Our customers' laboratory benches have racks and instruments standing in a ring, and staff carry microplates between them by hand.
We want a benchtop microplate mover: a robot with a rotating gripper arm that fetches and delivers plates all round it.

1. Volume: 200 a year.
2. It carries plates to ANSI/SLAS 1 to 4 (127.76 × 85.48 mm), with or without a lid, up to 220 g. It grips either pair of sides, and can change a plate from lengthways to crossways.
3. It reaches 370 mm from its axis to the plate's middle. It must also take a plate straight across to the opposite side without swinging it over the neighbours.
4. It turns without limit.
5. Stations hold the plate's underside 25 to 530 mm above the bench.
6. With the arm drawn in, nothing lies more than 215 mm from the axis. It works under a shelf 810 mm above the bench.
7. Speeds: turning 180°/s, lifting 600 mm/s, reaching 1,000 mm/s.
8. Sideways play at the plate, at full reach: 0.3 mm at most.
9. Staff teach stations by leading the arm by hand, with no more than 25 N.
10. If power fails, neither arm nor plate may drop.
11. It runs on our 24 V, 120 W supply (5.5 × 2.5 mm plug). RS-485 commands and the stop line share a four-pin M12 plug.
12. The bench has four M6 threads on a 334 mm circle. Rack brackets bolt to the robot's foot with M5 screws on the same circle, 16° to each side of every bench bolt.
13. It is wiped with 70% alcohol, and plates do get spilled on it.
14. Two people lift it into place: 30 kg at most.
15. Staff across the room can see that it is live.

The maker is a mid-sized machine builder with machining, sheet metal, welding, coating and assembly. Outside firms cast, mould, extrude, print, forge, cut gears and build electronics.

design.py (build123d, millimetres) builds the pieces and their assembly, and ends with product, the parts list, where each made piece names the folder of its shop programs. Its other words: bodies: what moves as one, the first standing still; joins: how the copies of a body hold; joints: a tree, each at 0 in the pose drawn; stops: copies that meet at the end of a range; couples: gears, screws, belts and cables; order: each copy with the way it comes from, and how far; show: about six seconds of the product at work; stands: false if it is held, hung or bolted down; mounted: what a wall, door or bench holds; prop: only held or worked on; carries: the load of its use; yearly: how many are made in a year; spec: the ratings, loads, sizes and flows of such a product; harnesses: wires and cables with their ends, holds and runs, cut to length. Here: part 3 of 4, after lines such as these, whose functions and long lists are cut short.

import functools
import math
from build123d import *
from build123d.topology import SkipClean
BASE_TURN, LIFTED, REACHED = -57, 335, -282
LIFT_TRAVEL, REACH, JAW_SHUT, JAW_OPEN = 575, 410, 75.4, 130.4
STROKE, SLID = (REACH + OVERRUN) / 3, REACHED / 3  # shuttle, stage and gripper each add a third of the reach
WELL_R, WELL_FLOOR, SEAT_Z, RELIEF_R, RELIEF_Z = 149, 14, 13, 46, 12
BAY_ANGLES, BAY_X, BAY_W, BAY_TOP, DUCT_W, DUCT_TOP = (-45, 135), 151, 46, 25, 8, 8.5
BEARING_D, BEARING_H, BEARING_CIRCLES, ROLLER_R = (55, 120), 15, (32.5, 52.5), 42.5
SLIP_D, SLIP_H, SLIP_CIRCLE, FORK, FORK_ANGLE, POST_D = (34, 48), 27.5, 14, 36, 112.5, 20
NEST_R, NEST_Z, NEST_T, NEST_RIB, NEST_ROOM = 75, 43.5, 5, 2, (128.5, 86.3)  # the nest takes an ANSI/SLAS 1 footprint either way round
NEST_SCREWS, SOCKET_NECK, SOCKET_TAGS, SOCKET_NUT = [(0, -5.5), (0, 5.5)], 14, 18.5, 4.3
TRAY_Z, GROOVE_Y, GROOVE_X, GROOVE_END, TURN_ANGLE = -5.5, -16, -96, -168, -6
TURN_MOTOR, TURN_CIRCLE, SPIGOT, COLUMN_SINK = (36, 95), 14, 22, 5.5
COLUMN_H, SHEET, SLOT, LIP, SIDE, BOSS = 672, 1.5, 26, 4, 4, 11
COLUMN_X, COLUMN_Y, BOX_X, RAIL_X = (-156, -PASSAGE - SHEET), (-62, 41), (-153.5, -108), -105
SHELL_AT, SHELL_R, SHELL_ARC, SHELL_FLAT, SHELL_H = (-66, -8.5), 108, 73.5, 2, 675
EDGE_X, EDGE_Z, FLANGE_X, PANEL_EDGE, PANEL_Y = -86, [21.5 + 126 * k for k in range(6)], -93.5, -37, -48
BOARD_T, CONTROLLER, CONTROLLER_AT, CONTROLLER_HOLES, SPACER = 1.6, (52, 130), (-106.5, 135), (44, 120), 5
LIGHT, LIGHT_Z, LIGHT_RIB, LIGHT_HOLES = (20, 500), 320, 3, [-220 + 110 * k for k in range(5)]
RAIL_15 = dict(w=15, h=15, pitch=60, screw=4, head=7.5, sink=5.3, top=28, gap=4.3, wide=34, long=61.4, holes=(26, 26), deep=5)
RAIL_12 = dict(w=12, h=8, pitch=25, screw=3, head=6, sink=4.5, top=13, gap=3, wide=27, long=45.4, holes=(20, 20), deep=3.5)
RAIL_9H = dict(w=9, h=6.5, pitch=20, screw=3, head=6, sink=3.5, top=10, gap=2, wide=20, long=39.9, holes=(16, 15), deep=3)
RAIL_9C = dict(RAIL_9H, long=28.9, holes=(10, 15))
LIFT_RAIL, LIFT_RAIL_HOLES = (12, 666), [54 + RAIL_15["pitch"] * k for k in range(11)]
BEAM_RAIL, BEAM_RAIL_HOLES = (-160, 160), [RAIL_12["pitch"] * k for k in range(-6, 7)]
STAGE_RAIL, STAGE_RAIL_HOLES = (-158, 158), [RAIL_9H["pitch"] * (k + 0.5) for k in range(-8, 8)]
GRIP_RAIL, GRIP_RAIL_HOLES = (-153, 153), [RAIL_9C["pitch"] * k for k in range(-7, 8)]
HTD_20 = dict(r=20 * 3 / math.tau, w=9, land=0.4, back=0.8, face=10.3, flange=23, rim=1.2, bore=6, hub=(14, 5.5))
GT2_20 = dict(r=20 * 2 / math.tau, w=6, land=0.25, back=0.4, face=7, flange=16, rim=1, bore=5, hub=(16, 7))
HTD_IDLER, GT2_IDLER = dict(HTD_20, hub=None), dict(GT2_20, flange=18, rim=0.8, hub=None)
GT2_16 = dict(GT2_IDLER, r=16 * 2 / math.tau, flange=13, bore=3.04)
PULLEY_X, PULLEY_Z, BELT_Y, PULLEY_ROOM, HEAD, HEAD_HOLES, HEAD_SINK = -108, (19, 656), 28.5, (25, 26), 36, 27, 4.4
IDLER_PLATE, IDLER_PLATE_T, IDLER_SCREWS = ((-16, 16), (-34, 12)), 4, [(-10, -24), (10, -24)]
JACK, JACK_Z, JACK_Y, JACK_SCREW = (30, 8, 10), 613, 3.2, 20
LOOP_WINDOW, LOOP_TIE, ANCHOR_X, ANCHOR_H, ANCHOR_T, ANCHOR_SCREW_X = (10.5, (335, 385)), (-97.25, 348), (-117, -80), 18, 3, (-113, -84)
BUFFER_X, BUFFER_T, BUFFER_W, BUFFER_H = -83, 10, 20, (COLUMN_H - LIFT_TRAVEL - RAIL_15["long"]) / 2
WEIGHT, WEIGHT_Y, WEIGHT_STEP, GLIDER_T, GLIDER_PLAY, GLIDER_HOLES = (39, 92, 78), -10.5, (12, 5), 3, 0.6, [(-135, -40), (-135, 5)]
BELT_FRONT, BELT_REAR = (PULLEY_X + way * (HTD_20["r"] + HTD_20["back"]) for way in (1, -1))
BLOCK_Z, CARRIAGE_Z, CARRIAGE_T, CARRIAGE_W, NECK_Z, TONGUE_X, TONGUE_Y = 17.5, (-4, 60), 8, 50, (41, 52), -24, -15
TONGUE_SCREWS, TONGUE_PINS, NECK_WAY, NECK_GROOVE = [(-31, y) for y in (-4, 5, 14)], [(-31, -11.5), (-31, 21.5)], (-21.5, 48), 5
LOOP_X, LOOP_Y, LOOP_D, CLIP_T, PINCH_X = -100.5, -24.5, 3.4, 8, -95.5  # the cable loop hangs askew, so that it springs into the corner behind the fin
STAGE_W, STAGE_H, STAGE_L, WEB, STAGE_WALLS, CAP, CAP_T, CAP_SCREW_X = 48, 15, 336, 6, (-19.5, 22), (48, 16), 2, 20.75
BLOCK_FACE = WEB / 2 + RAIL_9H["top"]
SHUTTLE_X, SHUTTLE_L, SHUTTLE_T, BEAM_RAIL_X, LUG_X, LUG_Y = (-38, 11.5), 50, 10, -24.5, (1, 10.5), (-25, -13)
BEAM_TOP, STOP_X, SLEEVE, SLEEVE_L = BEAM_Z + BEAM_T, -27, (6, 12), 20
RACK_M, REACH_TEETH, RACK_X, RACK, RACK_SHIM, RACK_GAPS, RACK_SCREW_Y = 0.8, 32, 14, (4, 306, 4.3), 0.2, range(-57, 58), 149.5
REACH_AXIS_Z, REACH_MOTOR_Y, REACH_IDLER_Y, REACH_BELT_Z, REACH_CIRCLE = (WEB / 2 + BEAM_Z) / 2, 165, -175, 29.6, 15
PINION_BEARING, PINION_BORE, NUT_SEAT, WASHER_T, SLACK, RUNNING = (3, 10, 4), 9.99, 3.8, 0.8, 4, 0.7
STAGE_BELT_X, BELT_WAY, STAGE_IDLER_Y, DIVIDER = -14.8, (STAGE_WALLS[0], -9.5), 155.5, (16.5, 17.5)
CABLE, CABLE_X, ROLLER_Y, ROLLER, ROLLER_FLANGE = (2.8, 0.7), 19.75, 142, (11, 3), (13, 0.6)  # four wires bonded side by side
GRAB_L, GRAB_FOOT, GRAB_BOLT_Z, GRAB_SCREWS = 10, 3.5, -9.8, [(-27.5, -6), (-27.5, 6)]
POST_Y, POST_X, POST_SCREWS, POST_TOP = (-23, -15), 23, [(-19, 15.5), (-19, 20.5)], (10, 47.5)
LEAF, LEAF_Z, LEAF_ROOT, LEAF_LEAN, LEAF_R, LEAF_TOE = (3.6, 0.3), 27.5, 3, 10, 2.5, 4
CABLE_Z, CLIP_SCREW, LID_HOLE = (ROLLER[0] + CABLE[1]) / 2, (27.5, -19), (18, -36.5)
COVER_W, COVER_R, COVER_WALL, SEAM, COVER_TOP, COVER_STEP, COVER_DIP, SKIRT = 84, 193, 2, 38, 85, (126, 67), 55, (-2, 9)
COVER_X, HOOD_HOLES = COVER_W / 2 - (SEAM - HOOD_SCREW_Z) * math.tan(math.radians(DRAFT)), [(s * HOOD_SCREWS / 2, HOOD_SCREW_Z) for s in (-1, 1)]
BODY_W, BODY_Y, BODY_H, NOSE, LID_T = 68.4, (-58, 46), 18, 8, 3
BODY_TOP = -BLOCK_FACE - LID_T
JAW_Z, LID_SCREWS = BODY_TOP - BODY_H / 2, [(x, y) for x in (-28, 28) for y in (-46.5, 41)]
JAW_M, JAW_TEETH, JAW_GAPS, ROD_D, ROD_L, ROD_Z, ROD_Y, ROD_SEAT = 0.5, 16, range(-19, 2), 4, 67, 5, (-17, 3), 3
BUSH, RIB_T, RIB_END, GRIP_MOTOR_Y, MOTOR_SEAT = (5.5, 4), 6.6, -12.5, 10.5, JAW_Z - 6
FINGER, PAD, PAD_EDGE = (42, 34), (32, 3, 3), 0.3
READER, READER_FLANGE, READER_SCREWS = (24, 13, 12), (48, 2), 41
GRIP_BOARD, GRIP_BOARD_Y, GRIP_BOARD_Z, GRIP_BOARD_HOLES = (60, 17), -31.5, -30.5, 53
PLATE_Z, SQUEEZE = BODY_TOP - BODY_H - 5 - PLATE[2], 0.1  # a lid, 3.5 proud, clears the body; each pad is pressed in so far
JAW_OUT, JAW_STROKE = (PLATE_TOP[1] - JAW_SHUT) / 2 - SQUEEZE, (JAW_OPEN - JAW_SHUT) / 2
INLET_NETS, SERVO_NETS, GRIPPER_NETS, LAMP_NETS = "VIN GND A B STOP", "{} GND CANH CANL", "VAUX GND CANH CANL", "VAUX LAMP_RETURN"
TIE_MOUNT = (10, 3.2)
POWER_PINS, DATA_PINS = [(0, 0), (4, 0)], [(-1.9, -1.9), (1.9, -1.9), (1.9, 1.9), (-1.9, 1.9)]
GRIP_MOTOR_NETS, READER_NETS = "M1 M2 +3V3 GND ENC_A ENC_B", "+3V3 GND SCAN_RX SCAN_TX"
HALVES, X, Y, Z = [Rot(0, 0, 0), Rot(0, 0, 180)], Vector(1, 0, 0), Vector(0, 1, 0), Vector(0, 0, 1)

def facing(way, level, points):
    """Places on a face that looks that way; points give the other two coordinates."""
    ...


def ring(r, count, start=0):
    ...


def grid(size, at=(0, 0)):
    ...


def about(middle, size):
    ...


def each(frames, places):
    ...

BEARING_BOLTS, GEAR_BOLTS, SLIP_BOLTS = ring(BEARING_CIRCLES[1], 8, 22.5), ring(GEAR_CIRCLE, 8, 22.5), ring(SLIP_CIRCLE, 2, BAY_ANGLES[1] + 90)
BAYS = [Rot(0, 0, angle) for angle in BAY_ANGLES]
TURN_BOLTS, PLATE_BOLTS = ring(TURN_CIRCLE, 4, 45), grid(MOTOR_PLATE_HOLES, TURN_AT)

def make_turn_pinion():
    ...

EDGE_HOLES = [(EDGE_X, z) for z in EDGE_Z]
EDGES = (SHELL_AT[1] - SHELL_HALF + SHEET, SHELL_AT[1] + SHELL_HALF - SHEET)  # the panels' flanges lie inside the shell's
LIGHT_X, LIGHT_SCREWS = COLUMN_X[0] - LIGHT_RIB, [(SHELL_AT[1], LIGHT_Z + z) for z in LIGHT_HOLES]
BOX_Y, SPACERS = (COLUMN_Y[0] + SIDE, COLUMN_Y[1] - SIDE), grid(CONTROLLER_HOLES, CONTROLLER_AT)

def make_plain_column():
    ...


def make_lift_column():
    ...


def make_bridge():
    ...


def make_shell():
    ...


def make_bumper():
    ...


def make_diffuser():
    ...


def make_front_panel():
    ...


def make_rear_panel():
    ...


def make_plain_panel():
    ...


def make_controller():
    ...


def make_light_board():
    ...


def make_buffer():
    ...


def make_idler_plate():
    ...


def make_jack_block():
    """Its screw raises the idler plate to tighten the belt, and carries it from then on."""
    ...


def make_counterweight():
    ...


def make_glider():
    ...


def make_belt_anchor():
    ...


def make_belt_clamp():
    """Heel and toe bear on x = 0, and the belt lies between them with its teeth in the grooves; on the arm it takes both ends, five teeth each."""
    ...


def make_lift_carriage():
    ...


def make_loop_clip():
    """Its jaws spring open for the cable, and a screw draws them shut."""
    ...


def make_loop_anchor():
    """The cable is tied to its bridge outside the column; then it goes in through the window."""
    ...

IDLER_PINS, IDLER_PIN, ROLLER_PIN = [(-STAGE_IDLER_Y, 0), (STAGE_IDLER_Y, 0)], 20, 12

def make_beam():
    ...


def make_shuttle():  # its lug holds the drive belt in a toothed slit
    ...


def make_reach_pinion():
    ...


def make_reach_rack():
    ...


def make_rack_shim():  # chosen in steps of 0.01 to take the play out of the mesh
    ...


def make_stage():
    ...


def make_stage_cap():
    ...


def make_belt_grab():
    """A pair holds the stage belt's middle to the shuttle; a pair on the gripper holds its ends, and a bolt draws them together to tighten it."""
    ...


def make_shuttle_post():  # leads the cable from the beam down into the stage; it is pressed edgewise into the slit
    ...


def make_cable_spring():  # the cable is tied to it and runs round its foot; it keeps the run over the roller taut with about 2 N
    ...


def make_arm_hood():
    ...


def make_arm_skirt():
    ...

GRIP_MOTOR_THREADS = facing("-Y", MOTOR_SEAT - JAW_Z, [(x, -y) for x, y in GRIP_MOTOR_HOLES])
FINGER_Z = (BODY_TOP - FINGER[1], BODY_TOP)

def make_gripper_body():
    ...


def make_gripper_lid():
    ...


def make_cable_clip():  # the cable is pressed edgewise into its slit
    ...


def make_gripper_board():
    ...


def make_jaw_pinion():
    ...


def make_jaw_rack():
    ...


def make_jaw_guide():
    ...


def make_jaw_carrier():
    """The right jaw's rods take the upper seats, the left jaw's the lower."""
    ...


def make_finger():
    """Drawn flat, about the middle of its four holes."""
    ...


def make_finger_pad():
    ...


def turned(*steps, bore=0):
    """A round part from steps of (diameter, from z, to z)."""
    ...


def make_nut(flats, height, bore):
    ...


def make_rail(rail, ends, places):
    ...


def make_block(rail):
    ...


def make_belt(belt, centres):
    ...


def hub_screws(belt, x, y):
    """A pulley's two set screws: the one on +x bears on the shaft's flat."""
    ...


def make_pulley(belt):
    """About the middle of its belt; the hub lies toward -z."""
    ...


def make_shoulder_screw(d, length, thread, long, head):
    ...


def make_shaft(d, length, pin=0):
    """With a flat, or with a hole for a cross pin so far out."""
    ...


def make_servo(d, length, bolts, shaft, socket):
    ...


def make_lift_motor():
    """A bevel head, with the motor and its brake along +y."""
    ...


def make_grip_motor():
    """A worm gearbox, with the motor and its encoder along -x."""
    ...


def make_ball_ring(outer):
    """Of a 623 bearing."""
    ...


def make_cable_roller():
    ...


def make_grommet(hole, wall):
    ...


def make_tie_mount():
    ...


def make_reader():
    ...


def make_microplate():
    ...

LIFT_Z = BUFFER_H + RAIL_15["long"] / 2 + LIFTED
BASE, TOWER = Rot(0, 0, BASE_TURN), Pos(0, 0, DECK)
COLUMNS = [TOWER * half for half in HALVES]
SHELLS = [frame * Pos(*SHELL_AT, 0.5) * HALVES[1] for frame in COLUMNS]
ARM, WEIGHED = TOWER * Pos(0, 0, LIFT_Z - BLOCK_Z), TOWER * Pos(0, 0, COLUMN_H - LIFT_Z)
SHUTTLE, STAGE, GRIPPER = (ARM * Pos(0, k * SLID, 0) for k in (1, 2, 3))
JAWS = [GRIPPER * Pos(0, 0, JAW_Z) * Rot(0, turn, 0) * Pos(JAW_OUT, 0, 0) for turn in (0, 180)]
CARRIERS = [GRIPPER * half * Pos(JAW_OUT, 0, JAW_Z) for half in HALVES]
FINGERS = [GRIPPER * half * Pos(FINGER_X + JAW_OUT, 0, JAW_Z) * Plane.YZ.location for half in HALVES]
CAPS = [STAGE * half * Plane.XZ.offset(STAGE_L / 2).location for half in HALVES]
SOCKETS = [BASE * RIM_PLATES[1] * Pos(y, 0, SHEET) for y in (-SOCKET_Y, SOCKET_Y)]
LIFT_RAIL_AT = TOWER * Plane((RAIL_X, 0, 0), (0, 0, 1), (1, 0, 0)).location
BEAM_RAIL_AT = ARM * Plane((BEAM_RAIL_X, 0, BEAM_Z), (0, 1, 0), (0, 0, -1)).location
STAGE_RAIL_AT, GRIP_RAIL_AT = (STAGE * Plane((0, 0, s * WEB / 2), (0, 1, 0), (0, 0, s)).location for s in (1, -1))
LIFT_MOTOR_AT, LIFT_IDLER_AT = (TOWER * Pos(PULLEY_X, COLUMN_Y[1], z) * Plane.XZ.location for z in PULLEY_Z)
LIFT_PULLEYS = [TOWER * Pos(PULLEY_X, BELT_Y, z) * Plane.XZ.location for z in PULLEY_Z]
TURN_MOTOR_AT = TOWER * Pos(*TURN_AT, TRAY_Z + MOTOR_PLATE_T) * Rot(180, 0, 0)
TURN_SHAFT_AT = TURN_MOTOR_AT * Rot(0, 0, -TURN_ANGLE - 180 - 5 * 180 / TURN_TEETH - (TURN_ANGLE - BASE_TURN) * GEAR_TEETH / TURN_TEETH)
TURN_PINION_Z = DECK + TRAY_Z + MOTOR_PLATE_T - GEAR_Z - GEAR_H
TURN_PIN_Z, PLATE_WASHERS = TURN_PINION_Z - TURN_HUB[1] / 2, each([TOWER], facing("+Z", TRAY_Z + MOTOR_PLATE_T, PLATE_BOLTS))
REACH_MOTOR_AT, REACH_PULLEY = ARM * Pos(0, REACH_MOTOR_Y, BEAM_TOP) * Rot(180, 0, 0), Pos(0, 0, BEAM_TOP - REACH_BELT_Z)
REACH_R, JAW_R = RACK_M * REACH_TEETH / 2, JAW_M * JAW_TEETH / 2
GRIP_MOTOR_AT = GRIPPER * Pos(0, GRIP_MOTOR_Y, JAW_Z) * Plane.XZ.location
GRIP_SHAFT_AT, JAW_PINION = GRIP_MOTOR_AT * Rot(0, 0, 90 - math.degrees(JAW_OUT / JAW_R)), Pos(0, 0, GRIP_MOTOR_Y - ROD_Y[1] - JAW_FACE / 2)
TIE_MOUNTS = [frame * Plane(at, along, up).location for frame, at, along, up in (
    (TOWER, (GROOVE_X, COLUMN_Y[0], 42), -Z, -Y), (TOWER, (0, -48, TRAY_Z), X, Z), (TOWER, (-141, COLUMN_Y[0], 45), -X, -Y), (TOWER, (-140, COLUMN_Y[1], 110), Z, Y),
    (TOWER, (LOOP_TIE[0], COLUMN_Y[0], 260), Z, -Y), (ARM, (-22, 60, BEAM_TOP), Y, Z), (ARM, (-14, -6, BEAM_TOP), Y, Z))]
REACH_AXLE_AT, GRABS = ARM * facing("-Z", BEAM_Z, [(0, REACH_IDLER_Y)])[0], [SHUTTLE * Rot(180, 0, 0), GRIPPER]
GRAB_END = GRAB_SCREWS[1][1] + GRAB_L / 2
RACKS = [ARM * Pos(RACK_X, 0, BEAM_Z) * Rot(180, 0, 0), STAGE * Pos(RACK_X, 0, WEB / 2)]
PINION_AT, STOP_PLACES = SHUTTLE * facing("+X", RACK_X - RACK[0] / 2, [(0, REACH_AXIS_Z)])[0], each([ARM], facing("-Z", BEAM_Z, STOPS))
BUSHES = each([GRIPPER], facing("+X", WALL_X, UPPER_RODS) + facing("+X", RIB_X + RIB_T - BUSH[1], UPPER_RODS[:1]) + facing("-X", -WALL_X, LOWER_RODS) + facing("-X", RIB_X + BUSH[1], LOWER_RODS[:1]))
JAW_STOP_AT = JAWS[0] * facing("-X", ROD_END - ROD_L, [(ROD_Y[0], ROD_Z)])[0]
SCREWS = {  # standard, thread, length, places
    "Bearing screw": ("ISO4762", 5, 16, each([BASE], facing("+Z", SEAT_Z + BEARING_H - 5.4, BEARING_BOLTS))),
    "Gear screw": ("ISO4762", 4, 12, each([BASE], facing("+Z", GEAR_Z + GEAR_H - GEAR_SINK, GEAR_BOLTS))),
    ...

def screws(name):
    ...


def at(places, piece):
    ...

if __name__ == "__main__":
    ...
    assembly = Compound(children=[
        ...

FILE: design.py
        TURN_MOTOR_AT * make_servo(*TURN_MOTOR, TURN_BOLTS, 8, Pos(0, 0, -TURN_MOTOR[1])),  # Turn motor-1
        TURN_SHAFT_AT * make_shaft(8, 20, TURN_PIN_Z),  # Turn shaft-1
        TURN_SHAFT_AT * Pos(0, 0, TURN_PINION_Z) * make_turn_pinion(),  # Turn pinion-1
        TURN_SHAFT_AT * facing("+X", 0, [(0, TURN_PIN_Z)])[0] * turned((3, -8, 8), bore=1.8),  # Turn pin-1
        COLUMNS[0] * make_lift_column(),  # Lift column-1
        COLUMNS[1] * make_plain_column(),  # Plain column-1
        TOWER * Pos(0, 0, COLUMN_H) * make_bridge(),  # Bridge-1
        COLUMNS[0] * make_front_panel(),  # Front panel-1
        COLUMNS[0] * make_rear_panel(),  # Rear panel-1
        COLUMNS[1] * make_plain_panel(),  # Plain panel-1
        *at(each(COLUMNS, facing("+Y", EDGES[0] + SHEET, EDGE_HOLES) + facing("-Y", EDGES[1] - SHEET, EDGE_HOLES)), turned((5.4, -0.9, 0), (7.9, 0, 2), bore=4)),  # Clinch nut
        *at(SHELLS, make_shell()),  # Shell
        *at(SHELLS, make_bumper()),  # Bumper
        *at(SHELLS, make_diffuser()),  # Diffuser
        *at(each(COLUMNS, [Plane((LIGHT_X, SHELL_AT[1], LIGHT_Z), (0, -1, 0), (-1, 0, 0)).location]), make_light_board()),  # Light board
        *at(each([TOWER], facing("-Y", COLUMN_Y[0], SPACERS)), turned((6, 0, SPACER), bore=3.2)),  # Spacer
        TOWER * facing("-Y", COLUMN_Y[0] - SPACER, [CONTROLLER_AT])[0] * make_controller(),  # Controller-1
        *at([TOWER * Pos(BUFFER_X, 0, z) * Plane.YZ.location for z in (0, COLUMN_H - BUFFER_H)], make_buffer()),  # Buffer
        LIFT_RAIL_AT * make_rail(RAIL_15, LIFT_RAIL, LIFT_RAIL_HOLES),  # Lift rail-1
        LIFT_RAIL_AT * Pos(LIFT_Z, 0, 0) * make_block(RAIL_15),  # Lift block-1
        LIFT_MOTOR_AT * make_lift_motor(),  # Lift motor-1
        LIFT_MOTOR_AT * make_shaft(6, 20),  # Lift shaft-1
        LIFT_PULLEYS[0] * make_pulley(HTD_20),  # Lift pulley-1
        LIFT_IDLER_AT * Pos(0, 0, -IDLER_PLATE_T) * make_idler_plate(),  # Idler plate-1
        TOWER * Pos(PULLEY_X, COLUMN_Y[1], JACK_Z) * make_jack_block(),  # Jack block-1
        LIFT_IDLER_AT * make_shoulder_screw(6, 20, 5, 9.5, (10, 4.5)),  # Lift axle-1
        LIFT_IDLER_AT * Pos(0, 0, -IDLER_PLATE_T - 4.7) * make_nut(8, 4.7, 5),  # Lift axle nut-1
        LIFT_IDLER_AT * turned((9, 0, 6), bore=6.2),  # Idler spacer-1
        LIFT_PULLEYS[1] * make_pulley(HTD_IDLER),  # Lift idler-1
        LIFT_PULLEYS[0] * Rot(0, 0, 90) * make_belt(HTD_20, PULLEY_Z[1] - PULLEY_Z[0]),  # Lift belt-1
        WEIGHED * make_counterweight(),  # Counterweight-1
        *at([WEIGHED * Pos(0, 0, z) for z in about(0, WEIGHT[2] + GLIDER_T)], make_glider()),  # Glider
        *at([WEIGHED * Pos(BELT_REAR, 0, 0) * Rot(0, 180, 0), ARM * Pos(BELT_FRONT, 0, BLOCK_Z)], make_belt_clamp()),  # Belt clamp
        ARM * Pos(0, 0, BLOCK_Z) * make_belt_anchor(),  # Belt anchor-1
        ARM * make_lift_carriage(),  # Lift carriage-1
        ARM * make_loop_clip(),  # Loop clip-1
        TOWER * make_loop_anchor(),  # Loop anchor-1
        *at(each([ARM], facing("+Z", BEAM_TOP - 5, TONGUE_PINS)), turned((3, 0, 12))),  # Tongue pin
        ARM * make_beam(),  # Beam-1
        ARM * make_arm_hood(),  # Arm hood-1
        *at(each([ARM * half for half in HALVES], facing("+X", COVER_X - COVER_WALL - 0.05, HOOD_HOLES)), turned((4, -3, 0), bore=3)),  # Insert
        *at(each([ARM], HALVES), make_arm_skirt()),  # Arm skirt
        BEAM_RAIL_AT * make_rail(RAIL_12, BEAM_RAIL, BEAM_RAIL_HOLES),  # Beam rail-1
        BEAM_RAIL_AT * Pos(SLID, 0, 0) * make_block(RAIL_12),  # Beam block-1
        *at(STOP_PLACES, make_shoulder_screw(SLEEVE[0], SLEEVE_L, 5, 9.5, (10, 4.5))),  # Stop screw
        *at(STOP_PLACES, turned((SLEEVE[1], 0, SLEEVE_L), bore=SLEEVE[0])),  # Stop sleeve
        *at(RACKS, make_rack_shim()),  # Rack shim
        *at(each(RACKS, [Pos(0, 0, RACK_SHIM)]), make_reach_rack()),  # Reach rack
        REACH_MOTOR_AT * make_servo(42, 36, ring(REACH_CIRCLE, 4, -60), 5, Pos(0, 21, -18)),  # Reach motor-1
        REACH_MOTOR_AT * make_shaft(5, 19.5),  # Reach shaft-1
        REACH_MOTOR_AT * REACH_PULLEY * make_pulley(GT2_20),  # Reach pulley-1
        REACH_AXLE_AT * Pos(0, 0, WASHER_T) * make_shoulder_screw(5, 10, 4, 8, (9, 4)),  # Reach axle-1
        REACH_AXLE_AT * turned((9, 0, WASHER_T), bore=4.3),  # Reach axle washer-1
        REACH_AXLE_AT * Pos(0, 0, -NUT_SEAT - 3.2) * Rot(0, 0, 90) * make_nut(7, 3.2, 4),  # Reach axle nut-1
        ARM * facing("-Z", REACH_BELT_Z, [(0, REACH_IDLER_Y)])[0] * make_pulley(GT2_IDLER),  # Reach idler-1
        REACH_MOTOR_AT * REACH_PULLEY * Rot(0, 0, 90) * make_belt(GT2_20, REACH_MOTOR_Y - REACH_IDLER_Y),  # Reach belt-1
        SHUTTLE * make_shuttle(),  # Shuttle-1
        SHUTTLE * make_shuttle_post(),  # Shuttle post-1
        SHUTTLE * make_cable_spring(),  # Cable spring-1
        PINION_AT * turned((5, SHUTTLE_X[1] - RACK_X + RACK[0] / 2, 0), bore=3.1),  # Pinion shim-1
        PINION_AT * make_ball_ring(False),  # Pinion inner ring-1
        PINION_AT * make_ball_ring(True),  # Pinion outer ring-1
        SHUTTLE * facing("-X", RACK_X + RACK[0] / 2, [(0, REACH_AXIS_Z)])[0] * Rot(0, 0, -math.degrees(SLID / REACH_R)) * make_reach_pinion(),  # Reach pinion-1
        *at(each(GRABS, [Pos(0, y) for _, y in GRAB_SCREWS]), make_belt_grab()),  # Belt grab
        *at(each(GRABS, facing("+Y", GRAB_END, [(STAGE_BELT_X, GRAB_BOLT_Z)])), make_nut(5, 2, 2.5)),  # Tension nut
        STAGE * make_stage(),  # Stage-1
        *at(CAPS, make_stage_cap()),  # Stage cap
        STAGE_RAIL_AT * make_rail(RAIL_9H, STAGE_RAIL, STAGE_RAIL_HOLES),  # Stage rail-1
        STAGE_RAIL_AT * Pos(-SLID, 0, 0) * make_block(RAIL_9H),  # Stage block-1
        GRIP_RAIL_AT * make_rail(RAIL_9C, GRIP_RAIL, GRIP_RAIL_HOLES),  # Grip rail-1
        GRIP_RAIL_AT * Pos(SLID, 0, 0) * make_block(RAIL_9C),  # Grip block-1
        *at(each([STAGE], facing("+X", -STAGE_W / 2, IDLER_PINS)), turned((3, 0, IDLER_PIN))),  # Idler pin
        *at(each([STAGE], facing("+X", STAGE_BELT_X, IDLER_PINS)), make_pulley(GT2_16)),  # Stage idler
        STAGE * facing("-X", STAGE_W / 2, [(ROLLER_Y, 0)])[0] * turned((3, 0, ROLLER_PIN)),  # Roller pin-1
        STAGE * facing("+X", CABLE_X, [(ROLLER_Y, 0)])[0] * make_cable_roller(),  # Cable roller-1
        STAGE * Plane((STAGE_BELT_X, -STAGE_IDLER_Y, 0), (0, 1, 0), (1, 0, 0)).location * make_belt(GT2_16, 2 * STAGE_IDLER_Y),  # Stage belt-1
        GRIPPER * Pos(0, 0, BODY_TOP) * make_gripper_lid(),  # Gripper lid-1
        GRIPPER * make_cable_clip(),  # Cable clip-1
        GRIPPER * make_gripper_body(),  # Gripper body-1
        GRIPPER * Pos(0, GRIP_BOARD_Y, GRIP_BOARD_Z) * make_gripper_board(),  # Gripper board-1
        GRIPPER * facing("-Y", BODY_Y[0] + READER_FLANGE[1], [(0, JAW_Z)])[0] * make_reader(),  # Barcode reader-1
        GRIP_MOTOR_AT * make_grip_motor(),  # Grip motor-1
        GRIP_SHAFT_AT * make_shaft(3, 10),  # Grip shaft-1
        GRIP_SHAFT_AT * JAW_PINION * make_jaw_pinion(),  # Jaw pinion-1
        *at(BUSHES, turned((BUSH[0], 0, BUSH[1]), bore=ROD_D + 0.04)),  # Jaw bush
        *at(each(JAWS, [Pos(0, ROD_Y[1], ROD_Z)]), make_jaw_rack()),  # Jaw rack
        *at(each(JAWS, [Pos(0, ROD_Y[0], ROD_Z)]), make_jaw_guide()),  # Jaw guide
        JAW_STOP_AT * turned((5, 0, 0.3), bore=2.2),  # Jaw stop washer-1
        *at(CARRIERS, make_jaw_carrier()),  # Jaw carrier
        *at(FINGERS, make_finger()),  # Finger
        *at(each(FINGERS, [Pos(0, FINGER_Z[0] - JAW_Z + PAD[1] / 2 + PAD_EDGE, -PAD[2])]), make_finger_pad()),  # Finger pad
        GRIPPER * Pos(0, 0, PLATE_Z) * Rot(0, 0, 90) * make_microplate(),  # Microplate-1
        *at(TIE_MOUNTS, make_tie_mount()),  # Tie mount
        GRIPPER * Pos(*LID_HOLE, -BLOCK_FACE) * make_grommet(7, LID_T),  # Lid grommet-1
        *screws("Bearing screw"),  # Bearing screw
        *screws("Gear screw"),  # Gear screw
        *screws("Rim screw"),  # Rim screw
        *screws("Stator screw"),  # Stator screw
        *screws("Nest screw"),  # Nest screw
        *screws("Hub screw"),  # Hub screw
        *screws("Fork screw"),  # Fork screw
        *screws("Turn motor screw"),  # Turn motor screw
        *screws("Motor plate screw"),  # Motor plate screw
        *screws("Column screw"),  # Column screw
        *screws("Bridge screw"),  # Bridge screw
        *screws("Lift rail screw"),  # Lift rail screw
        *screws("Lift motor screw"),  # Lift motor screw
        *screws("Lift set screw"),  # Lift set screw
        *screws("Idler plate screw"),  # Idler plate screw
        *screws("Jack block screw"),  # Jack block screw
        *screws("Jack screw"),  # Jack screw
        *screws("Loop anchor screw"),  # Loop anchor screw
        *screws("Panel screw"),  # Panel screw
        *screws("Rear panel screw"),  # Rear panel screw
        *screws("Shell screw"),  # Shell screw
        *screws("Controller screw"),  # Controller screw
        *screws("Light screw"),  # Light screw
        *screws("Glider screw"),  # Glider screw
        *screws("Weight screw"),  # Weight screw
        *screws("Anchor screw"),  # Anchor screw
        *screws("Loop screw"),  # Loop screw
        *screws("Pinch screw"),  # Pinch screw
        *screws("Carriage screw"),  # Carriage screw
        *screws("Tongue screw"),  # Tongue screw
        *screws("Beam rail screw"),  # Beam rail screw
        *screws("Beam rack screw"),  # Beam rack screw
        *screws("Reach motor screw"),  # Reach motor screw
        *screws("Reach set screw"),  # Reach set screw
        *screws("Skirt screw"),  # Skirt screw
        *screws("Hood screw"),  # Hood screw
        *screws("Shuttle screw"),  # Shuttle screw
        *screws("Stage screw"),  # Stage screw
        *screws("Shuttle grab screw"),  # Shuttle grab screw
        *screws("Post screw"),  # Post screw
        *screws("Spring screw"),  # Spring screw
        *screws("Pinion screw"),  # Pinion screw
        *screws("Stage rail screw"),  # Stage rail screw
        *screws("Grip rail screw"),  # Grip rail screw
        *screws("Stage rack screw"),  # Stage rack screw
        *screws("End screw"),  # End screw
        *screws("Tension screw"),  # Tension screw
        *screws("Cap screw"),  # Cap screw
        *screws("Gripper screw"),  # Gripper screw
        *screws("Lid screw"),  # Lid screw
        *screws("Gripper grab screw"),  # Gripper grab screw
        *screws("Grip motor screw"),  # Grip motor screw
        *screws("Gripper board screw"),  # Gripper board screw
        *screws("Reader screw"),  # Reader screw
        *screws("Jaw set screw"),  # Jaw set screw
        *screws("Rod screw"),  # Rod screw
        *screws("Jaw stop screw"),  # Jaw stop screw
        *screws("Carrier screw"),  # Carrier screw

        *screws("Finger screw"),  # Finger screw
    ])

# ---------------------------------------------------------------- the product
COUNT = {name: len(row[3]) for name, row in SCREWS.items()} | {"Clinch nut": 4 * len(EDGE_Z), "Spacer": len(SPACERS), "Insert": 4, "Tie mount": len(TIE_MOUNTS),
                                                                "Motor plate washer": len(PLATE_WASHERS), "Jaw bush": len(BUSHES)} | dict.fromkeys(
    ("Shell", "Bumper", "Diffuser", "Light board", "Buffer", "Glider", "Arm skirt", "Stage cap", "Idler pin", "Stage idler", "Jaw rack", "Jaw guide",
     "Tongue pin", "Stop screw", "Stop sleeve", "Jaw carrier", "Finger", "Finger pad", "Tension nut"), 2)
PITCH = {2: 0.4, 2.5: 0.45, 3: 0.5, 4: 0.7, 5: 0.8, 6: 1, 12: 1}


def copies(text):
    """'Shell' is every copy of that piece, 'Shell-2' one of them, and 'Clinch nut-1:6' a run."""
    found = []
    for item in text.split(", "):
        name, _, run = item.partition("-")
        first, _, last = (run or f"1:{COUNT.get(name, 1)}").partition(":")
        found += [name if name[0] == "@" else f"{name}-{k}" for k in range(int(first), int(last or first) + 1)]
    return found


def point(place, at=(0, 0, 0)):
    return (place * Pos(at)).position


def normal(place):
    return point(place, Z) - point(place)


def made(material, finish, text):
    return {name: {"folder": name.lower().replace(" ", "_"), "material": material, "finish": finish} for name in text.split(", ")}


def bought(name, material, finish, grams, *threads):
    return {"bought": name, "material": material, "finish": finish, "grams": grams, **({"threads": sum(threads, [])} if threads else {})}


def thread(places, d, depth, male=False):
    return [{"male": male, "d": d, "pitch": PITCH[d], "from": point(p), "to": point(p, -depth * Z)} for p in places]


def guide(label, name, rail, grams):
    return {f"{label} rail": bought(name, "stainless steel 440C", "steel", grams[0]),
            f"{label} block": bought(name, "stainless steel 440C", "steel", grams[1], thread(facing("+Z", rail["top"], grid(rail["holes"])), rail["screw"], rail["deep"]))}


def motor(label, name, grams, *threads):
    return {f"{label} motor": bought(name, "aluminium 6061-T6", "black paint", grams, *threads), f"{label} shaft": bought(name, "steel C45", "steel", grams / 100 + 0.6)}


def axle(name, grams, d, length):
    return bought(name, "alloy steel 42CrMo4", "blackened steel", grams, thread([Pos()], d, length, True))


def joint(name, kind, on, place, axis, travel=None, **more):
    return {"name": name, "type": kind, "on": on, "moves": name, "at": point(place), "axis": axis, **({"range": list(travel)} if travel else {}), **more}


def couple(follows, drive, ratio=None, between=None, **more):
    return {"follows": follows, "drive": drive, **({"ratio": ratio} if ratio else {}), **({"between": copies(between)} if between else {}), **more}


def put(text, way=None, travel=60, **more):
    return [{"put": copies(text), **({"from": way, "travel": travel} if way else {}), **more}]


def drive(text, **more):
    """Screws go in along their own axes."""
    steps = {}
    for copy in copies(text):
        name, _, k = copy.partition("-")
        steps.setdefault((name, *(round(v, 4) for v in normal(SCREWS[name][3][int(k) - 1]))), []).append(copy)
    return [{"put": group, "from": way, "travel": SCREWS[name][2] + 25, **more} for (name, *way), group in steps.items()]


def unit(name, path, *steps):
    """Built aside, then put in as one."""
    return [{"group": name, "steps": sum(steps, [])}] + put("@" + name, path=path)


def mount_rail(label, way, along, covered):
    """The block is pushed aside for the screws that it covers."""
    return put(f"{label} rail, {label} block", way) + drive(f"{label} rail screw-1:{covered[0] - 1}, {label} rail screw-{covered[1] + 1}:{COUNT[label + ' rail screw']}") \
        + drive(f"{label} rail screw-{covered[0]}:{covered[1]}", aside={f"{label} block-1": along})


def mount_panel(name, way, *nuts):
    return unit(name.lower(), [4 * Z, 25 * way], put(name), *[put(f"Clinch nut-{6 * k + 1}:{6 * k + 6}", Y * (1 if k in (0, 3) else -1), 10) for k in nuts])


def act(name, moved, start, end, grip, where, by, breakaway, running):
    return {"act": name, "joint": moved, "from": start, "to": end, "grip": grip, "at": where, "hold": "Base-1", "by": by,
            "curve": [[start, 0], [start + 1, breakaway], [start + 7, running], [end, running]], "source": "worked"}


def plug(board, ref, **more):
    return {"board": board, "ref": ref, **more}


def end(copy, kind, frame, at, out, row, **more):
    return {"on": copy, "by": kind, "at": point(frame, at), "out": point(frame, out) - point(frame), "row": point(frame, row) - point(frame), **more}


def tags(copy, frame, pins):
    places = {str(k + 1): point(frame, (*pin, 0.5 - SOCKET_TAGS)) for k, pin in enumerate(pins)}
    return end(copy, "solder", frame, (0, 0, 0.5 - SOCKET_TAGS), -3 * Y - Z, X, pins=places)


def hold(frame, at, along, **by):
    return {"at": point(frame, at), "along": point(frame, along) - point(frame), **by}


def tie(k, bundle, **more):
    return hold(TIE_MOUNTS[k - 1], (0, 0, TIE_MOUNT[1] + bundle / 2), X, tie=f"Tie mount-{k}", **more)


def led(frame, *points):
    return [point(frame, p) for p in points]


def wires(nets, first, second, size, amps, small=None):
    """Pin for pin between two ends; the first two carry the supply, and the others may be smaller."""
    return [[net, f"{first}.{k + 1}", f"{second}.{k + 1}", f"{small if small and k > 1 else size} {COLOURS[net]}", amps if k < 2 else 0.02] for k, net in enumerate(nets.split())]


COLOURS = dict.fromkeys(("VIN", "VLIFT", "VTURN", "VREACH", "VAUX", "+3V3"), "red") | {
    "GND": "black", "LAMP_RETURN": "blue", "A": "white", "B": "green", "STOP": "grey", "CANH": "yellow", "CANL": "green", "M1": "brown", "M2": "orange",
    "ENC_A": "yellow", "ENC_B": "green", "SCAN_RX": "violet", "SCAN_TX": "white"}
BAY, WIRED, HUNG, SEALED = BASE * BAYS[1], {"after": "Light screw-10", "keyed": "label"}, {"after": "Loop anchor screw-2"}, {"by": "glue", "on": "Splash ring-1", "after": "Splash ring-1"}
GROOVE_Z, NOTCH_X, LINK = TRAY_Z + 2.6, -58, (-14, -30, BEAM_TOP + 2.2)
BLADE = SHUTTLE * Pos(CABLE_X, POST_Y[0], LEAF_Z - LEAF_ROOT) * Rot(-LEAF_LEAN, 0, 0)
HARNESSES = [
    {"name": "Inlet", "after": "Stator screw-2",  # a stop button between the data socket's pins 3 and 4 closes the circuit of the drives' relay
     "ends": {"ring": end("Slip ring stator-1", "lead", BAY, (SLIP_CIRCLE + 0.5, 0, RELIEF_Z), -Z, Y),
              "power": tags("Power socket-1", SOCKETS[0], POWER_PINS), "data": tags("Data socket-1", SOCKETS[1], DATA_PINS)},
     "holds": {name: hold(BAY, (x, 0, DUCT_TOP - 2), X, by="glue", on="Base-1") for name, x in (("inner", 40), ("middle", 90), ("outer", BAY_X - 8))},
     "runs": [["ring", 30, "inner", 50, "middle", 53, "outer", 23, "power"], ["outer", 25, "data"]],
     "wires": wires("VIN GND", "power", "ring", "AWG20", 4.5) + [["GND", "power.2", "data.3", "AWG26 black", 0.02]]
     + [[net, f"data.{pin}", f"ring.{k + 3}", f"AWG26 {COLOURS[net]}", 0.02] for k, (net, pin) in enumerate((("A", 1), ("B", 2), ("STOP", 4)))]},
    {"name": "Turntable", "after": "Slip ring rotor-1",
     "ends": {"supply": plug("Controller-1", "J1", **WIRED), "servo": plug("Controller-1", "J3", **WIRED), "lamps": plug("Controller-1", "J7", **WIRED),
              "light": plug("Light board-2", "J1", **WIRED), "motor": end("Turn motor-1", "JST XH 4", TURN_MOTOR_AT, (0, 0, -TURN_MOTOR[1] - 4), -Z, X, **WIRED),
              "ring": end("Slip ring rotor-1", "lead", TOWER * Rot(0, 0, 202.5), (SLIP_D[1] / 2, 0, TRAY_Z + 2), X, Y)},
     "holds": {"fan": hold(TOWER, (GROOVE_X, -74, 60), -Z), "wall": tie(1, 4.7, after=WIRED["after"]), "tray": tie(2, 2.7), "box": hold(TOWER, (114, -GROOVE_Y, GROOVE_Z), X),
               "left": hold(TOWER, (NOTCH_X, GROOVE_Y, GROOVE_Z), X, **SEALED), "right": hold(TOWER, (-NOTCH_X, -GROOVE_Y, GROOVE_Z), X, **SEALED)},
     "runs": [["supply", 36, *led(TOWER, (-101, -92, 72)), "fan", 20, "wall", 144, *led(TOWER, (GROOVE_X, -76, 12), (GROOVE_X, -70, GROOVE_Z), (GROOVE_X, -26, GROOVE_Z), (-88, GROOVE_Y, GROOVE_Z)), "left", 38, "ring"],
              ["servo", 75, *led(TOWER, (-89, -91, 90)), "fan"], ["lamps", 85, *led(TOWER, (-84, -89, 100)), "fan"],
              ["left", 69, *led(TOWER, (-42, -26, GROOVE_Z), (-25, -42, GROOVE_Z)), "tray", 100, *led(TOWER, (30, -36, GROOVE_Z), (41, -14, GROOVE_Z), (42, 6, GROOVE_Z), (49, 15, GROOVE_Z)), "right", 56, "box",
               160, *led(TOWER, (130, 19, 15), (130, 14, 100), (130, 0, 114)), "motor"], ["box", 122, *led(TOWER, (156, -GROOVE_Y, GROOVE_Z), (168, 13, 15)), "light"]],
     "wires": wires(INLET_NETS, "ring", "supply", "AWG20", 4.5, "AWG26") + wires(SERVO_NETS.format("VTURN"), "servo", "motor", "AWG26", 1.25) + wires(LAMP_NETS, "lamps", "light", "AWG28", 0.06)},
    {"name": "Lift", "after": WIRED["after"],
     "ends": {"servo": plug("Controller-1", "J2", keyed="label"), "lamps": plug("Controller-1", "J6", keyed="label"), "light": plug("Light board-1", "J1"),
              "motor": end("Lift motor-1", "JST XH 4", LIFT_MOTOR_AT, (0, HEAD / 2 + 114, -HEAD / 2), Y, X)},
     "holds": {"fan": hold(TOWER, (-124, -76, 58), -Z), "front": tie(3, 3.6), "back": hold(TOWER, (COLUMN_X[0] - 11, -22, 40), Y), "rear": tie(4, 3.4)},
     "runs": [["servo", 70, *led(TOWER, (-120, -88, 90)), "fan", 28, "front", 58, *led(TOWER, (-155, -60, 43), (-163, -46, 41)), "back",
               140, *led(TOWER, (-168, 15, 40), (-157, 41, 45), (-143, 46, 65)), "rear", 105, *led(TOWER, (-132, 50, 168), (-118, 55, 176)), "motor"],
              ["lamps", 85, *led(TOWER, (-127, -85, 100)), "fan"], ["back", 38, "light"]],
     "wires": wires(SERVO_NETS.format("VLIFT"), "servo", "motor", "AWG24", 2.1) + wires(LAMP_NETS, "lamps", "light", "AWG28", 0.06)},
    {"name": "Arm", **HUNG,  # made on the bench: it is laid into clip and groove from the side, and its plug passes the column's window
     "ends": {"board": plug("Controller-1", "J4"), "motor": end("Reach motor-1", "JST XH 4", REACH_MOTOR_AT, (0, 24, -18), Y, X), "link": end("Beam-1", "PicoBlade 4", ARM, LINK, -Y, X)},
     "holds": {"wall": tie(5, 2.9), "loop": hold(TOWER, (LOOP_TIE[0], BOX_Y[0] + TIE_MOUNT[1] + LOOP_D / 2, LOOP_TIE[1]), -Z, tie="Loop anchor-1"),
               "clip": hold(ARM, (LOOP_X, LOOP_Y, BLOCK_Z), Z, by="Loop clip-1"), "neck": hold(ARM, (-34, *NECK_WAY), X), "side": tie(6, 2.9)},
     "runs": [["board", 85, *led(TOWER, (-106, -88, 205), (-99, -72, 232)), "wall", 150, *led(TOWER, (LOOP_TIE[0], -70, 350), (LOOP_TIE[0], -62, 372), (LOOP_TIE[0], -53, 364)), "loop"],
              {"via": ["loop", 374, *led(TOWER, (-92, -55, 200), (-97, -39, 186), (-102, -23, 200)), "clip"], "cover": "braid"},
              ["clip", 90, *led(ARM, (-97, LOOP_Y, 42), (-86, -22.5, NECK_WAY[1]), (-70, *NECK_WAY)), "neck", 93, *led(ARM, (-21, -12, 47)), "side", 87, *led(ARM, (-20, 105, 54)), "motor"],
              ["neck", 60, *led(ARM, (-27, -32, 48), (-23, -50, 48), (-15, -46, 47)), "link"]],
     "wires": wires(SERVO_NETS.format("VREACH"), "board", "motor", "AWG26 flex", 0.85)
     + [[net, start, f"link.{k + 1}", f"AWG26 flex {COLOURS[net]}", 0.2 if k < 2 else 0.02] for k, (net, start) in enumerate(zip(GRIPPER_NETS.split(), ("board.5", "board.6", "motor.3", "motor.4")))]},
    {"name": "Telescope", "after": "Gripper board screw-2",
     "ends": {"link": end("Beam-1", "PicoBlade 4", ARM, LINK, Y, X, mates="Arm.link", **HUNG), "gripper": plug("Gripper board-1", "J1")},
     "holds": {"beam": tie(7, CABLE[1], **HUNG), "post": hold(SHUTTLE, (POST_TOP[0], sum(POST_Y) / 2, POST_TOP[1]), -Y, by="Shuttle post-1", **HUNG),
               "spring": hold(BLADE, (0, -LEAF[1] - CABLE[1] / 2, -13), -Z, tie="Cable spring-1", **HUNG),
               "lid": hold(GRIPPER, (CABLE_X, sum(POST_Y) / 2, -CABLE_Z), -Y, by="Cable clip-1", **HUNG)},
     "runs": [["link", 23, "beam"],
              {"via": ["beam", 186, *led(ARM, (-13, 16, 48), (-2, 27, 48), (10, 16, 48)), "post", 52, *led(SHUTTLE, (13, -30, 47), (20, -33, 42), (CABLE_X, -27, 28)), "spring",
                       348, *led(SHUTTLE, (CABLE_X, -26.3, 8), (CABLE_X, -22, CABLE_Z)),
                       *led(STAGE, (CABLE_X, ROLLER_Y, CABLE_Z), (CABLE_X, ROLLER_Y + CABLE_Z, 0), (CABLE_X, ROLLER_Y, -CABLE_Z)), "lid"], "cover": "bonded"},
              ["lid", 32, *led(GRIPPER, (18.5, -34, -10)), "gripper"]],
     "wires": wires(GRIPPER_NETS, "link", "gripper", "AWG30 flex", 0.2)},
    {"name": "Jaw motor", "after": "Grip motor screw-2",
     "ends": {"board": plug("Gripper board-1", "J2"), "motor": end("Grip motor-1", "lead", GRIP_MOTOR_AT, (-28.5, 0, 0), Z, Y, pitch=0.8)},
     "runs": [["board", 37, *led(GRIPPER, (-20, -15, JAW_Z), (-27, 1, JAW_Z)), "motor"]],
     "wires": wires(GRIP_MOTOR_NETS, "board", "motor", "AWG30 flex", 0.15)},
    {"name": "Reader", "after": "Reader screw-2",
     "ends": {"board": plug("Gripper board-1", "J3"), "reader": end("Barcode reader-1", "lead", GRIPPER, (-4, BODY_Y[0] + READER_FLANGE[1] + READER[1] - 1, JAW_Z + 3), Y, X, pitch=1)},
     "runs": [["board", 26, *led(GRIPPER, (-11, -34, -19)), "reader"]],
     "wires": wires(READER_NETS, "board", "reader", "AWG30 flex", 0.15)},
]
WHITE, GREY, BRIGHT = "#dedcd8 paint", "#bdb5b0 paint", "aluminium"
SOCKET_WAY, LIFT_MM, REACH_MM, JAW_MM = normal(SOCKETS[0]), math.radians(HTD_20["r"]), math.radians(GT2_20["r"]), math.radians(JAW_R)
LIFT_RANGE, SLIDE_RANGE, JAW_RANGE = (-LIFTED, LIFT_TRAVEL - LIFTED), (-STROKE - SLID, STROKE - SLID), (-JAW_OUT, JAW_STROKE - JAW_OUT)
GRIP_BRAKE, TO_NEST = copies("Grip motor, Grip shaft"), NEST_Z + NEST_T - point(GRIPPER).Z - PLATE_Z
FAR_SIDE = (REACH / 3 - SLID) / REACH_MM
HOOD_END, HOOD_SIDE = (point(ARM, (x, 30 - COVER_R, z)) for x, z in ((0, COVER_TOP), (-COVER_W / 2, SEAM + 10)))  # where a hand leads the arm

product = {
    "name": "Benchtop microplate mover", "yearly": 200,
    "pieces": {
        **made("aluminium 6061-T6", WHITE, "Base, Nest, Lift carriage"),
        **made("aluminium 6061-T6", GREY, "Turntable, Bridge"),
        **made("aluminium 6061-T6", BRIGHT, "Nest post, Splash ring, Motor plate, Jack block, Beam, Shuttle, Belt anchor, Belt clamp, Belt grab, Gripper body, Jaw carrier"),
        **made("aluminium 6061-T6", "dark grey aluminium", "Ring gear"),
        **made("aluminium 6063-T6", WHITE, "Lift column, Plain column"),
        **made("aluminium 6063-T6", BRIGHT, "Stage"),
        **made("aluminium 5052-H32", WHITE, "Shell, Front panel, Rear panel, Plain panel, Rim cover, Socket plate"),
        **made("aluminium 5052-H32", BRIGHT, "Stage cap, Gripper lid"),
        **made("stainless steel 304", "stainless steel", "Finger, Idler plate, Rack shim"),
        **made("stainless spring steel 301", "stainless steel", "Cable spring"),
        **made("stainless steel 303", "stainless steel", "Turn pinion, Reach rack, Jaw rack, Jaw guide"),
        **made("brass C360", "brass", "Reach pinion, Jaw pinion"),
        **made("mild steel S235", "zinc steel", "Counterweight"),
        **made("acetal (POM)", "black plastic", "Glider"),
        **made("ABS", "#dedcd8 plastic", "Arm hood, Arm skirt"),
        **made("PA12", "light grey plastic", "Shuttle post, Loop clip, Loop anchor, Cable clip"),
        **made("rubber EPDM", "#5f93b8 rubber", "Bumper"),
        **made("rubber PU", "black rubber", "Buffer"),
        **made("silicone", "grey rubber", "Finger pad"),
        **made("PET", "#1670ff plastic", "Diffuser"),
        **made("FR4", "green plastic", "Controller, Light board, Gripper board"),
        **{name: {"bought": f"{kind} {'' if kind == 'TAPPING' else 'M'}{d}x{length}", "finish": "stainless steel"} for name, (kind, d, length, _) in SCREWS.items()},
        "Clinch nut": {"bought": "CLINCH M4"}, "Insert": {"bought": "INSERT M3x3"}, "Idler pin": {"bought": f"ISO2338 3x{IDLER_PIN}"},
        **dict.fromkeys(("Roller pin", "Tongue pin"), {"bought": "ISO2338 3x12"}), **dict.fromkeys(("Pinion inner ring", "Pinion outer ring"), {"bought": "BEARING 623"}),
        "Motor plate washer": {"bought": "ISO7089 M3"}, "Jaw stop washer": {"bought": "ISO7089 M2"},
        "Turn pin": bought("spring pin 3 x 16, ISO 8752", "stainless spring steel 301", "steel", 0.6),
        "Pinion shim": bought("shim ring 3 x 5 x 0.5", "stainless steel 304", "steel", 0.05),
        "Jaw bush": bought("dry-running plain bush 4 x 5.5 x 4", "acetal (POM)", "grey plastic", 0.07),
        "Stop sleeve": bought("polyurethane hollow buffer 12 x 6 x 20", "rubber PU", "black rubber", 2),
        "Lift axle nut": {"bought": "ISO4032 M5"}, "Reach axle nut": {"bought": "ISO4032 M4"}, "Reach axle washer": {"bought": "ISO7089 M4"}, "Tension nut": {"bought": "ISO4032 M2.5"},
        "Spacer": bought("aluminium round spacer M3 x 5, plain", "aluminium 6061-T6", "aluminium", 0.3),
        "Idler spacer": bought("aluminium round spacer 6.2 x 9 x 6", "aluminium 6061-T6", "aluminium", 0.5),
        "Power socket": bought("DC panel socket 5.5 x 2.5, 24 V 8 A", "brass C360", "nickel", 9, thread([Pos()], 12, SOCKET_NECK, True)),
        "Data socket": bought("M12 panel socket, 4 pins", "brass C360", "nickel", 14, thread([Pos()], 12, SOCKET_NECK, True)),
        **dict.fromkeys(("Power socket nut", "Data socket nut"), bought("panel nut M12 x 1", "brass C360", "nickel", 2, thread([Pos(0, 0, SOCKET_NUT)], 12, SOCKET_NUT))),
        "Bearing outer ring": bought("crossed roller bearing 55 x 120 x 15, bolted", "bearing steel 100Cr6", "steel", 620),
        "Bearing inner ring": bought("crossed roller bearing 55 x 120 x 15, bolted", "bearing steel 100Cr6", "steel", 380, thread(facing("+Z", BEARING_H, ring(BEARING_CIRCLES[0], 8)), 5, BEARING_H)),
        "Slip ring stator": bought("through-bore slip ring, 2 ways 10 A and 3 for signals, with leads", "aluminium 6061-T6", "aluminium", 45, thread(facing("-Z", 0, SLIP_BOLTS), 3, 6)),
        "Slip ring rotor": bought("through-bore slip ring, 2 ways 10 A and 3 for signals, with leads", "PBT-GF30", "black plastic", 45),
        **motor("Turn", "servo gear motor 24 V 30 W, 14:1, backlash 5 arcmin, with absolute encoder and CAN drive", 420, thread(facing("+Z", 0, TURN_BOLTS), 3, 6)),
        **motor("Lift", "right-angle servo gear motor 24 V 50 W, 4:1, with spring brake, absolute encoder and CAN drive", 620),
        **motor("Reach", "stepper servo motor 24 V 20 W, 0.2 N m, with absolute encoder and CAN drive", 230, thread(facing("+Z", 0, ring(REACH_CIRCLE, 4, -60)), 3, 6)),
        **motor("Grip", "right-angle worm gear motor N20, 12 V, 30 rpm, self-locking, with encoder", 18, thread(GRIP_MOTOR_THREADS, 2, 4)),
        **guide("Lift", "ball rail 15 x 654 with block", RAIL_15, (930, 180)),
        **guide("Beam", "miniature ball rail 12 x 320 with long block", RAIL_12, (205, 54)),
        **guide("Stage", "miniature ball rail 9 x 316 with long block", RAIL_9H, (120, 26)),
        **guide("Grip", "miniature ball rail 9 x 306 with block", RAIL_9C, (116, 16)),
        "Lift belt": bought("steel-cord timing belt HTD 3M x 9, open, 1335 long", "rubber PU", "black rubber", 30),
        "Reach belt": bought("timing belt GT2 x 6, endless, 720 long", "rubber CR", "black rubber", 6),
        "Stage belt": bought("timing belt GT2 x 6, open, 652 long", "rubber CR", "black rubber", 5),
        "Lift pulley": bought("timing pulley HTD 3M, 20 teeth, bore 6", "aluminium 6061-T6", "aluminium", 11, thread(hub_screws(HTD_20, 7, 7), 3, 4)),
        "Reach pulley": bought("timing pulley GT2, 20 teeth, bore 5", "aluminium 6061-T6", "aluminium", 6, thread(hub_screws(GT2_20, 8, 8), 3, 5.5)),
        "Lift idler": bought("ball-bearing idler HTD 3M, 20 teeth, bore 6", "aluminium 6061-T6", "aluminium", 13),
        "Reach idler": bought("ball-bearing idler GT2, 20 teeth, bore 5", "aluminium 6061-T6", "aluminium", 5),
        "Stage idler": bought("ball-bearing idler GT2, 16 teeth, bore 3", "aluminium 6061-T6", "aluminium", 3),
        "Cable roller": bought("flanged roller 11 x 3, bore 3", "acetal (POM)", "white plastic", 0.4),
        **dict.fromkeys(("Lift axle", "Stop screw"), axle("shoulder screw 6 x 20, M5, ISO 7379, 12.9", 8, 5, 9.5)),
        "Reach axle": axle("shoulder screw 5 x 10, M4, 12.9", 4, 4, 8),
        "Tie mount": bought("self-adhesive cable tie mount 10 x 10", "ABS", "white plastic", 0.2),
        "Lid grommet": bought("rubber grommet for a 7 mm hole, 3 mm panel", "rubber EPDM", "black rubber", 0.1),
        "Barcode reader": bought("barcode scanner module 3.3 V 0.5 W", "PC", "#3a3f47 plastic", 8),
        "Microplate": {**bought("96-well microplate, ANSI/SLAS", "PS", "clear", 55), "prop": True},
    },
    "bodies": {  # each belt runs round its wheels, but is listed with what carries them
        "base": copies("Base"),
        "tower": copies("Turntable, Splash ring, Bearing inner ring, Hub screw, Slip ring rotor, Fork screw, Turn motor, Turn motor screw, "
                        "Motor plate, Motor plate washer, Motor plate screw, Lift column, Plain column, Column screw, "
                        "Bridge, Bridge screw, Front panel, Rear panel, Plain panel, Panel screw, Rear panel screw, Clinch nut, Shell, Shell screw, Bumper, Diffuser, "
                        "Light board, Light screw, Spacer, Controller, Controller screw, Buffer, Lift rail, Lift rail screw, Lift motor, Lift motor screw, "
                        "Idler plate, Idler plate screw, Jack block, Jack block screw, Jack screw, Lift axle, Lift axle nut, Idler spacer, Lift belt, Tie mount-1:5, Loop anchor, Loop anchor screw"),
        "turn drive": copies("Turn shaft, Turn pinion, Turn pin"),
        "lift drive": copies("Lift shaft, Lift pulley, Lift set screw"),
        "lift idler": copies("Lift idler"),
        "counterweight": copies("Counterweight, Glider, Glider screw, Belt clamp-1, Weight screw"),
        "arm": copies("Lift carriage, Lift block, Carriage screw, Belt anchor, Belt clamp-2, Anchor screw, Loop clip, Loop screw, Pinch screw, Beam, Tongue screw, Tongue pin, Beam rail, "
                      "Beam rail screw, Stop screw, Stop sleeve, Rack shim-1, Reach rack-1, Beam rack screw, Reach motor, Reach motor screw, Reach axle, Reach axle washer, Reach axle nut, Reach belt, "
                      "Arm hood, Insert, Hood screw, Arm skirt, Skirt screw, Tie mount-6:7"),
        "reach drive": copies("Reach shaft, Reach pulley, Reach set screw"),
        "reach idler": copies("Reach idler"),
        "shuttle": copies("Shuttle, Beam block, Shuttle screw, Stage block, Stage screw, Shuttle post, Post screw, Cable spring, Spring screw, "
                          "Pinion shim, Pinion inner ring, Pinion screw, Belt grab-1:2, Shuttle grab screw, Tension screw-1, Tension nut-1"),
        "reach pinion": copies("Reach pinion, Pinion outer ring"),
        "stage": copies("Stage, Stage cap, Cap screw, Stage rail, Stage rail screw, Grip rail, Grip rail screw, Rack shim-2, Reach rack-2, Stage rack screw, End screw, "
                        "Idler pin, Roller pin, Stage belt"),
        "front idler": copies("Stage idler-1"), "rear idler": copies("Stage idler-2"), "cable roller": copies("Cable roller"),
        "gripper": copies("Gripper body, Gripper lid, Lid grommet, Lid screw, Grip block, Gripper screw, Belt grab-3:4, Tension screw-2, Tension nut-2, Cable clip, Gripper grab screw, Gripper board, Gripper board screw, "
                          "Barcode reader, Reader screw, Grip motor, Grip motor screw, Jaw bush"),
        "grip drive": copies("Grip shaft, Jaw pinion, Jaw set screw"),
        "right jaw": copies("Jaw carrier-1, Jaw rack-1, Jaw guide-1, Jaw stop screw, Jaw stop washer, Rod screw-1:2, Carrier screw-1:2, Finger-1, Finger pad-1, Finger screw-1:2"),
        "left jaw": copies("Jaw carrier-2, Jaw rack-2, Jaw guide-2, Rod screw-3:4, Carrier screw-3:4, Finger-2, Finger pad-2, Finger screw-3:4"),
        "plate": copies("Microplate"),
    },
    "joins": [  # set screws, axles and rod screws are locked like the tension nuts, with thread glue
        *[[nut, ("Front panel-1", "Rear panel-1", "Plain panel-1", "Plain panel-1")[k // 6], "press"] for k, nut in enumerate(copies("Clinch nut"))],
        *[[f"{a}-{k}", f"{b}-{k}", how] for k in (1, 2) for a, b, how in
          (("Bumper", "Shell", "glue"), ("Diffuser", "Shell", "glue"), ("Finger pad", "Finger", "glue"), ("Tension nut", "Tension screw", "glue"))],
        *[[mount, {2: "Turntable-1", 6: "Beam-1", 7: "Beam-1"}.get(k, "Lift column-1"), "glue"] for k, mount in enumerate(copies("Tie mount"), 1)],
        *[[pin, "Stage-1", "press"] for pin in copies("Idler pin, Roller pin")],
        *[[pin, "Lift carriage-1", "press"] for pin in copies("Tongue pin")],
        *[[bush, "Gripper body-1", "press"] for bush in copies("Jaw bush")],
        ["Turn pin-1", "Turn pinion-1", "press"], ["Turn pin-1", "Turn shaft-1", "press"], ["Pinion outer ring-1", "Reach pinion-1", "press"],
        *[[insert, "Arm hood-1", "press"] for insert in copies("Insert")],  # knurled, and melted in with a hot tip
        ["Buffer-1", "Turntable-1", "glue"], ["Buffer-2", "Bridge-1", "glue"], ["Splash ring-1", "Turntable-1", "glue"], ["Lid grommet-1", "Gripper lid-1", "snap"],
    ],
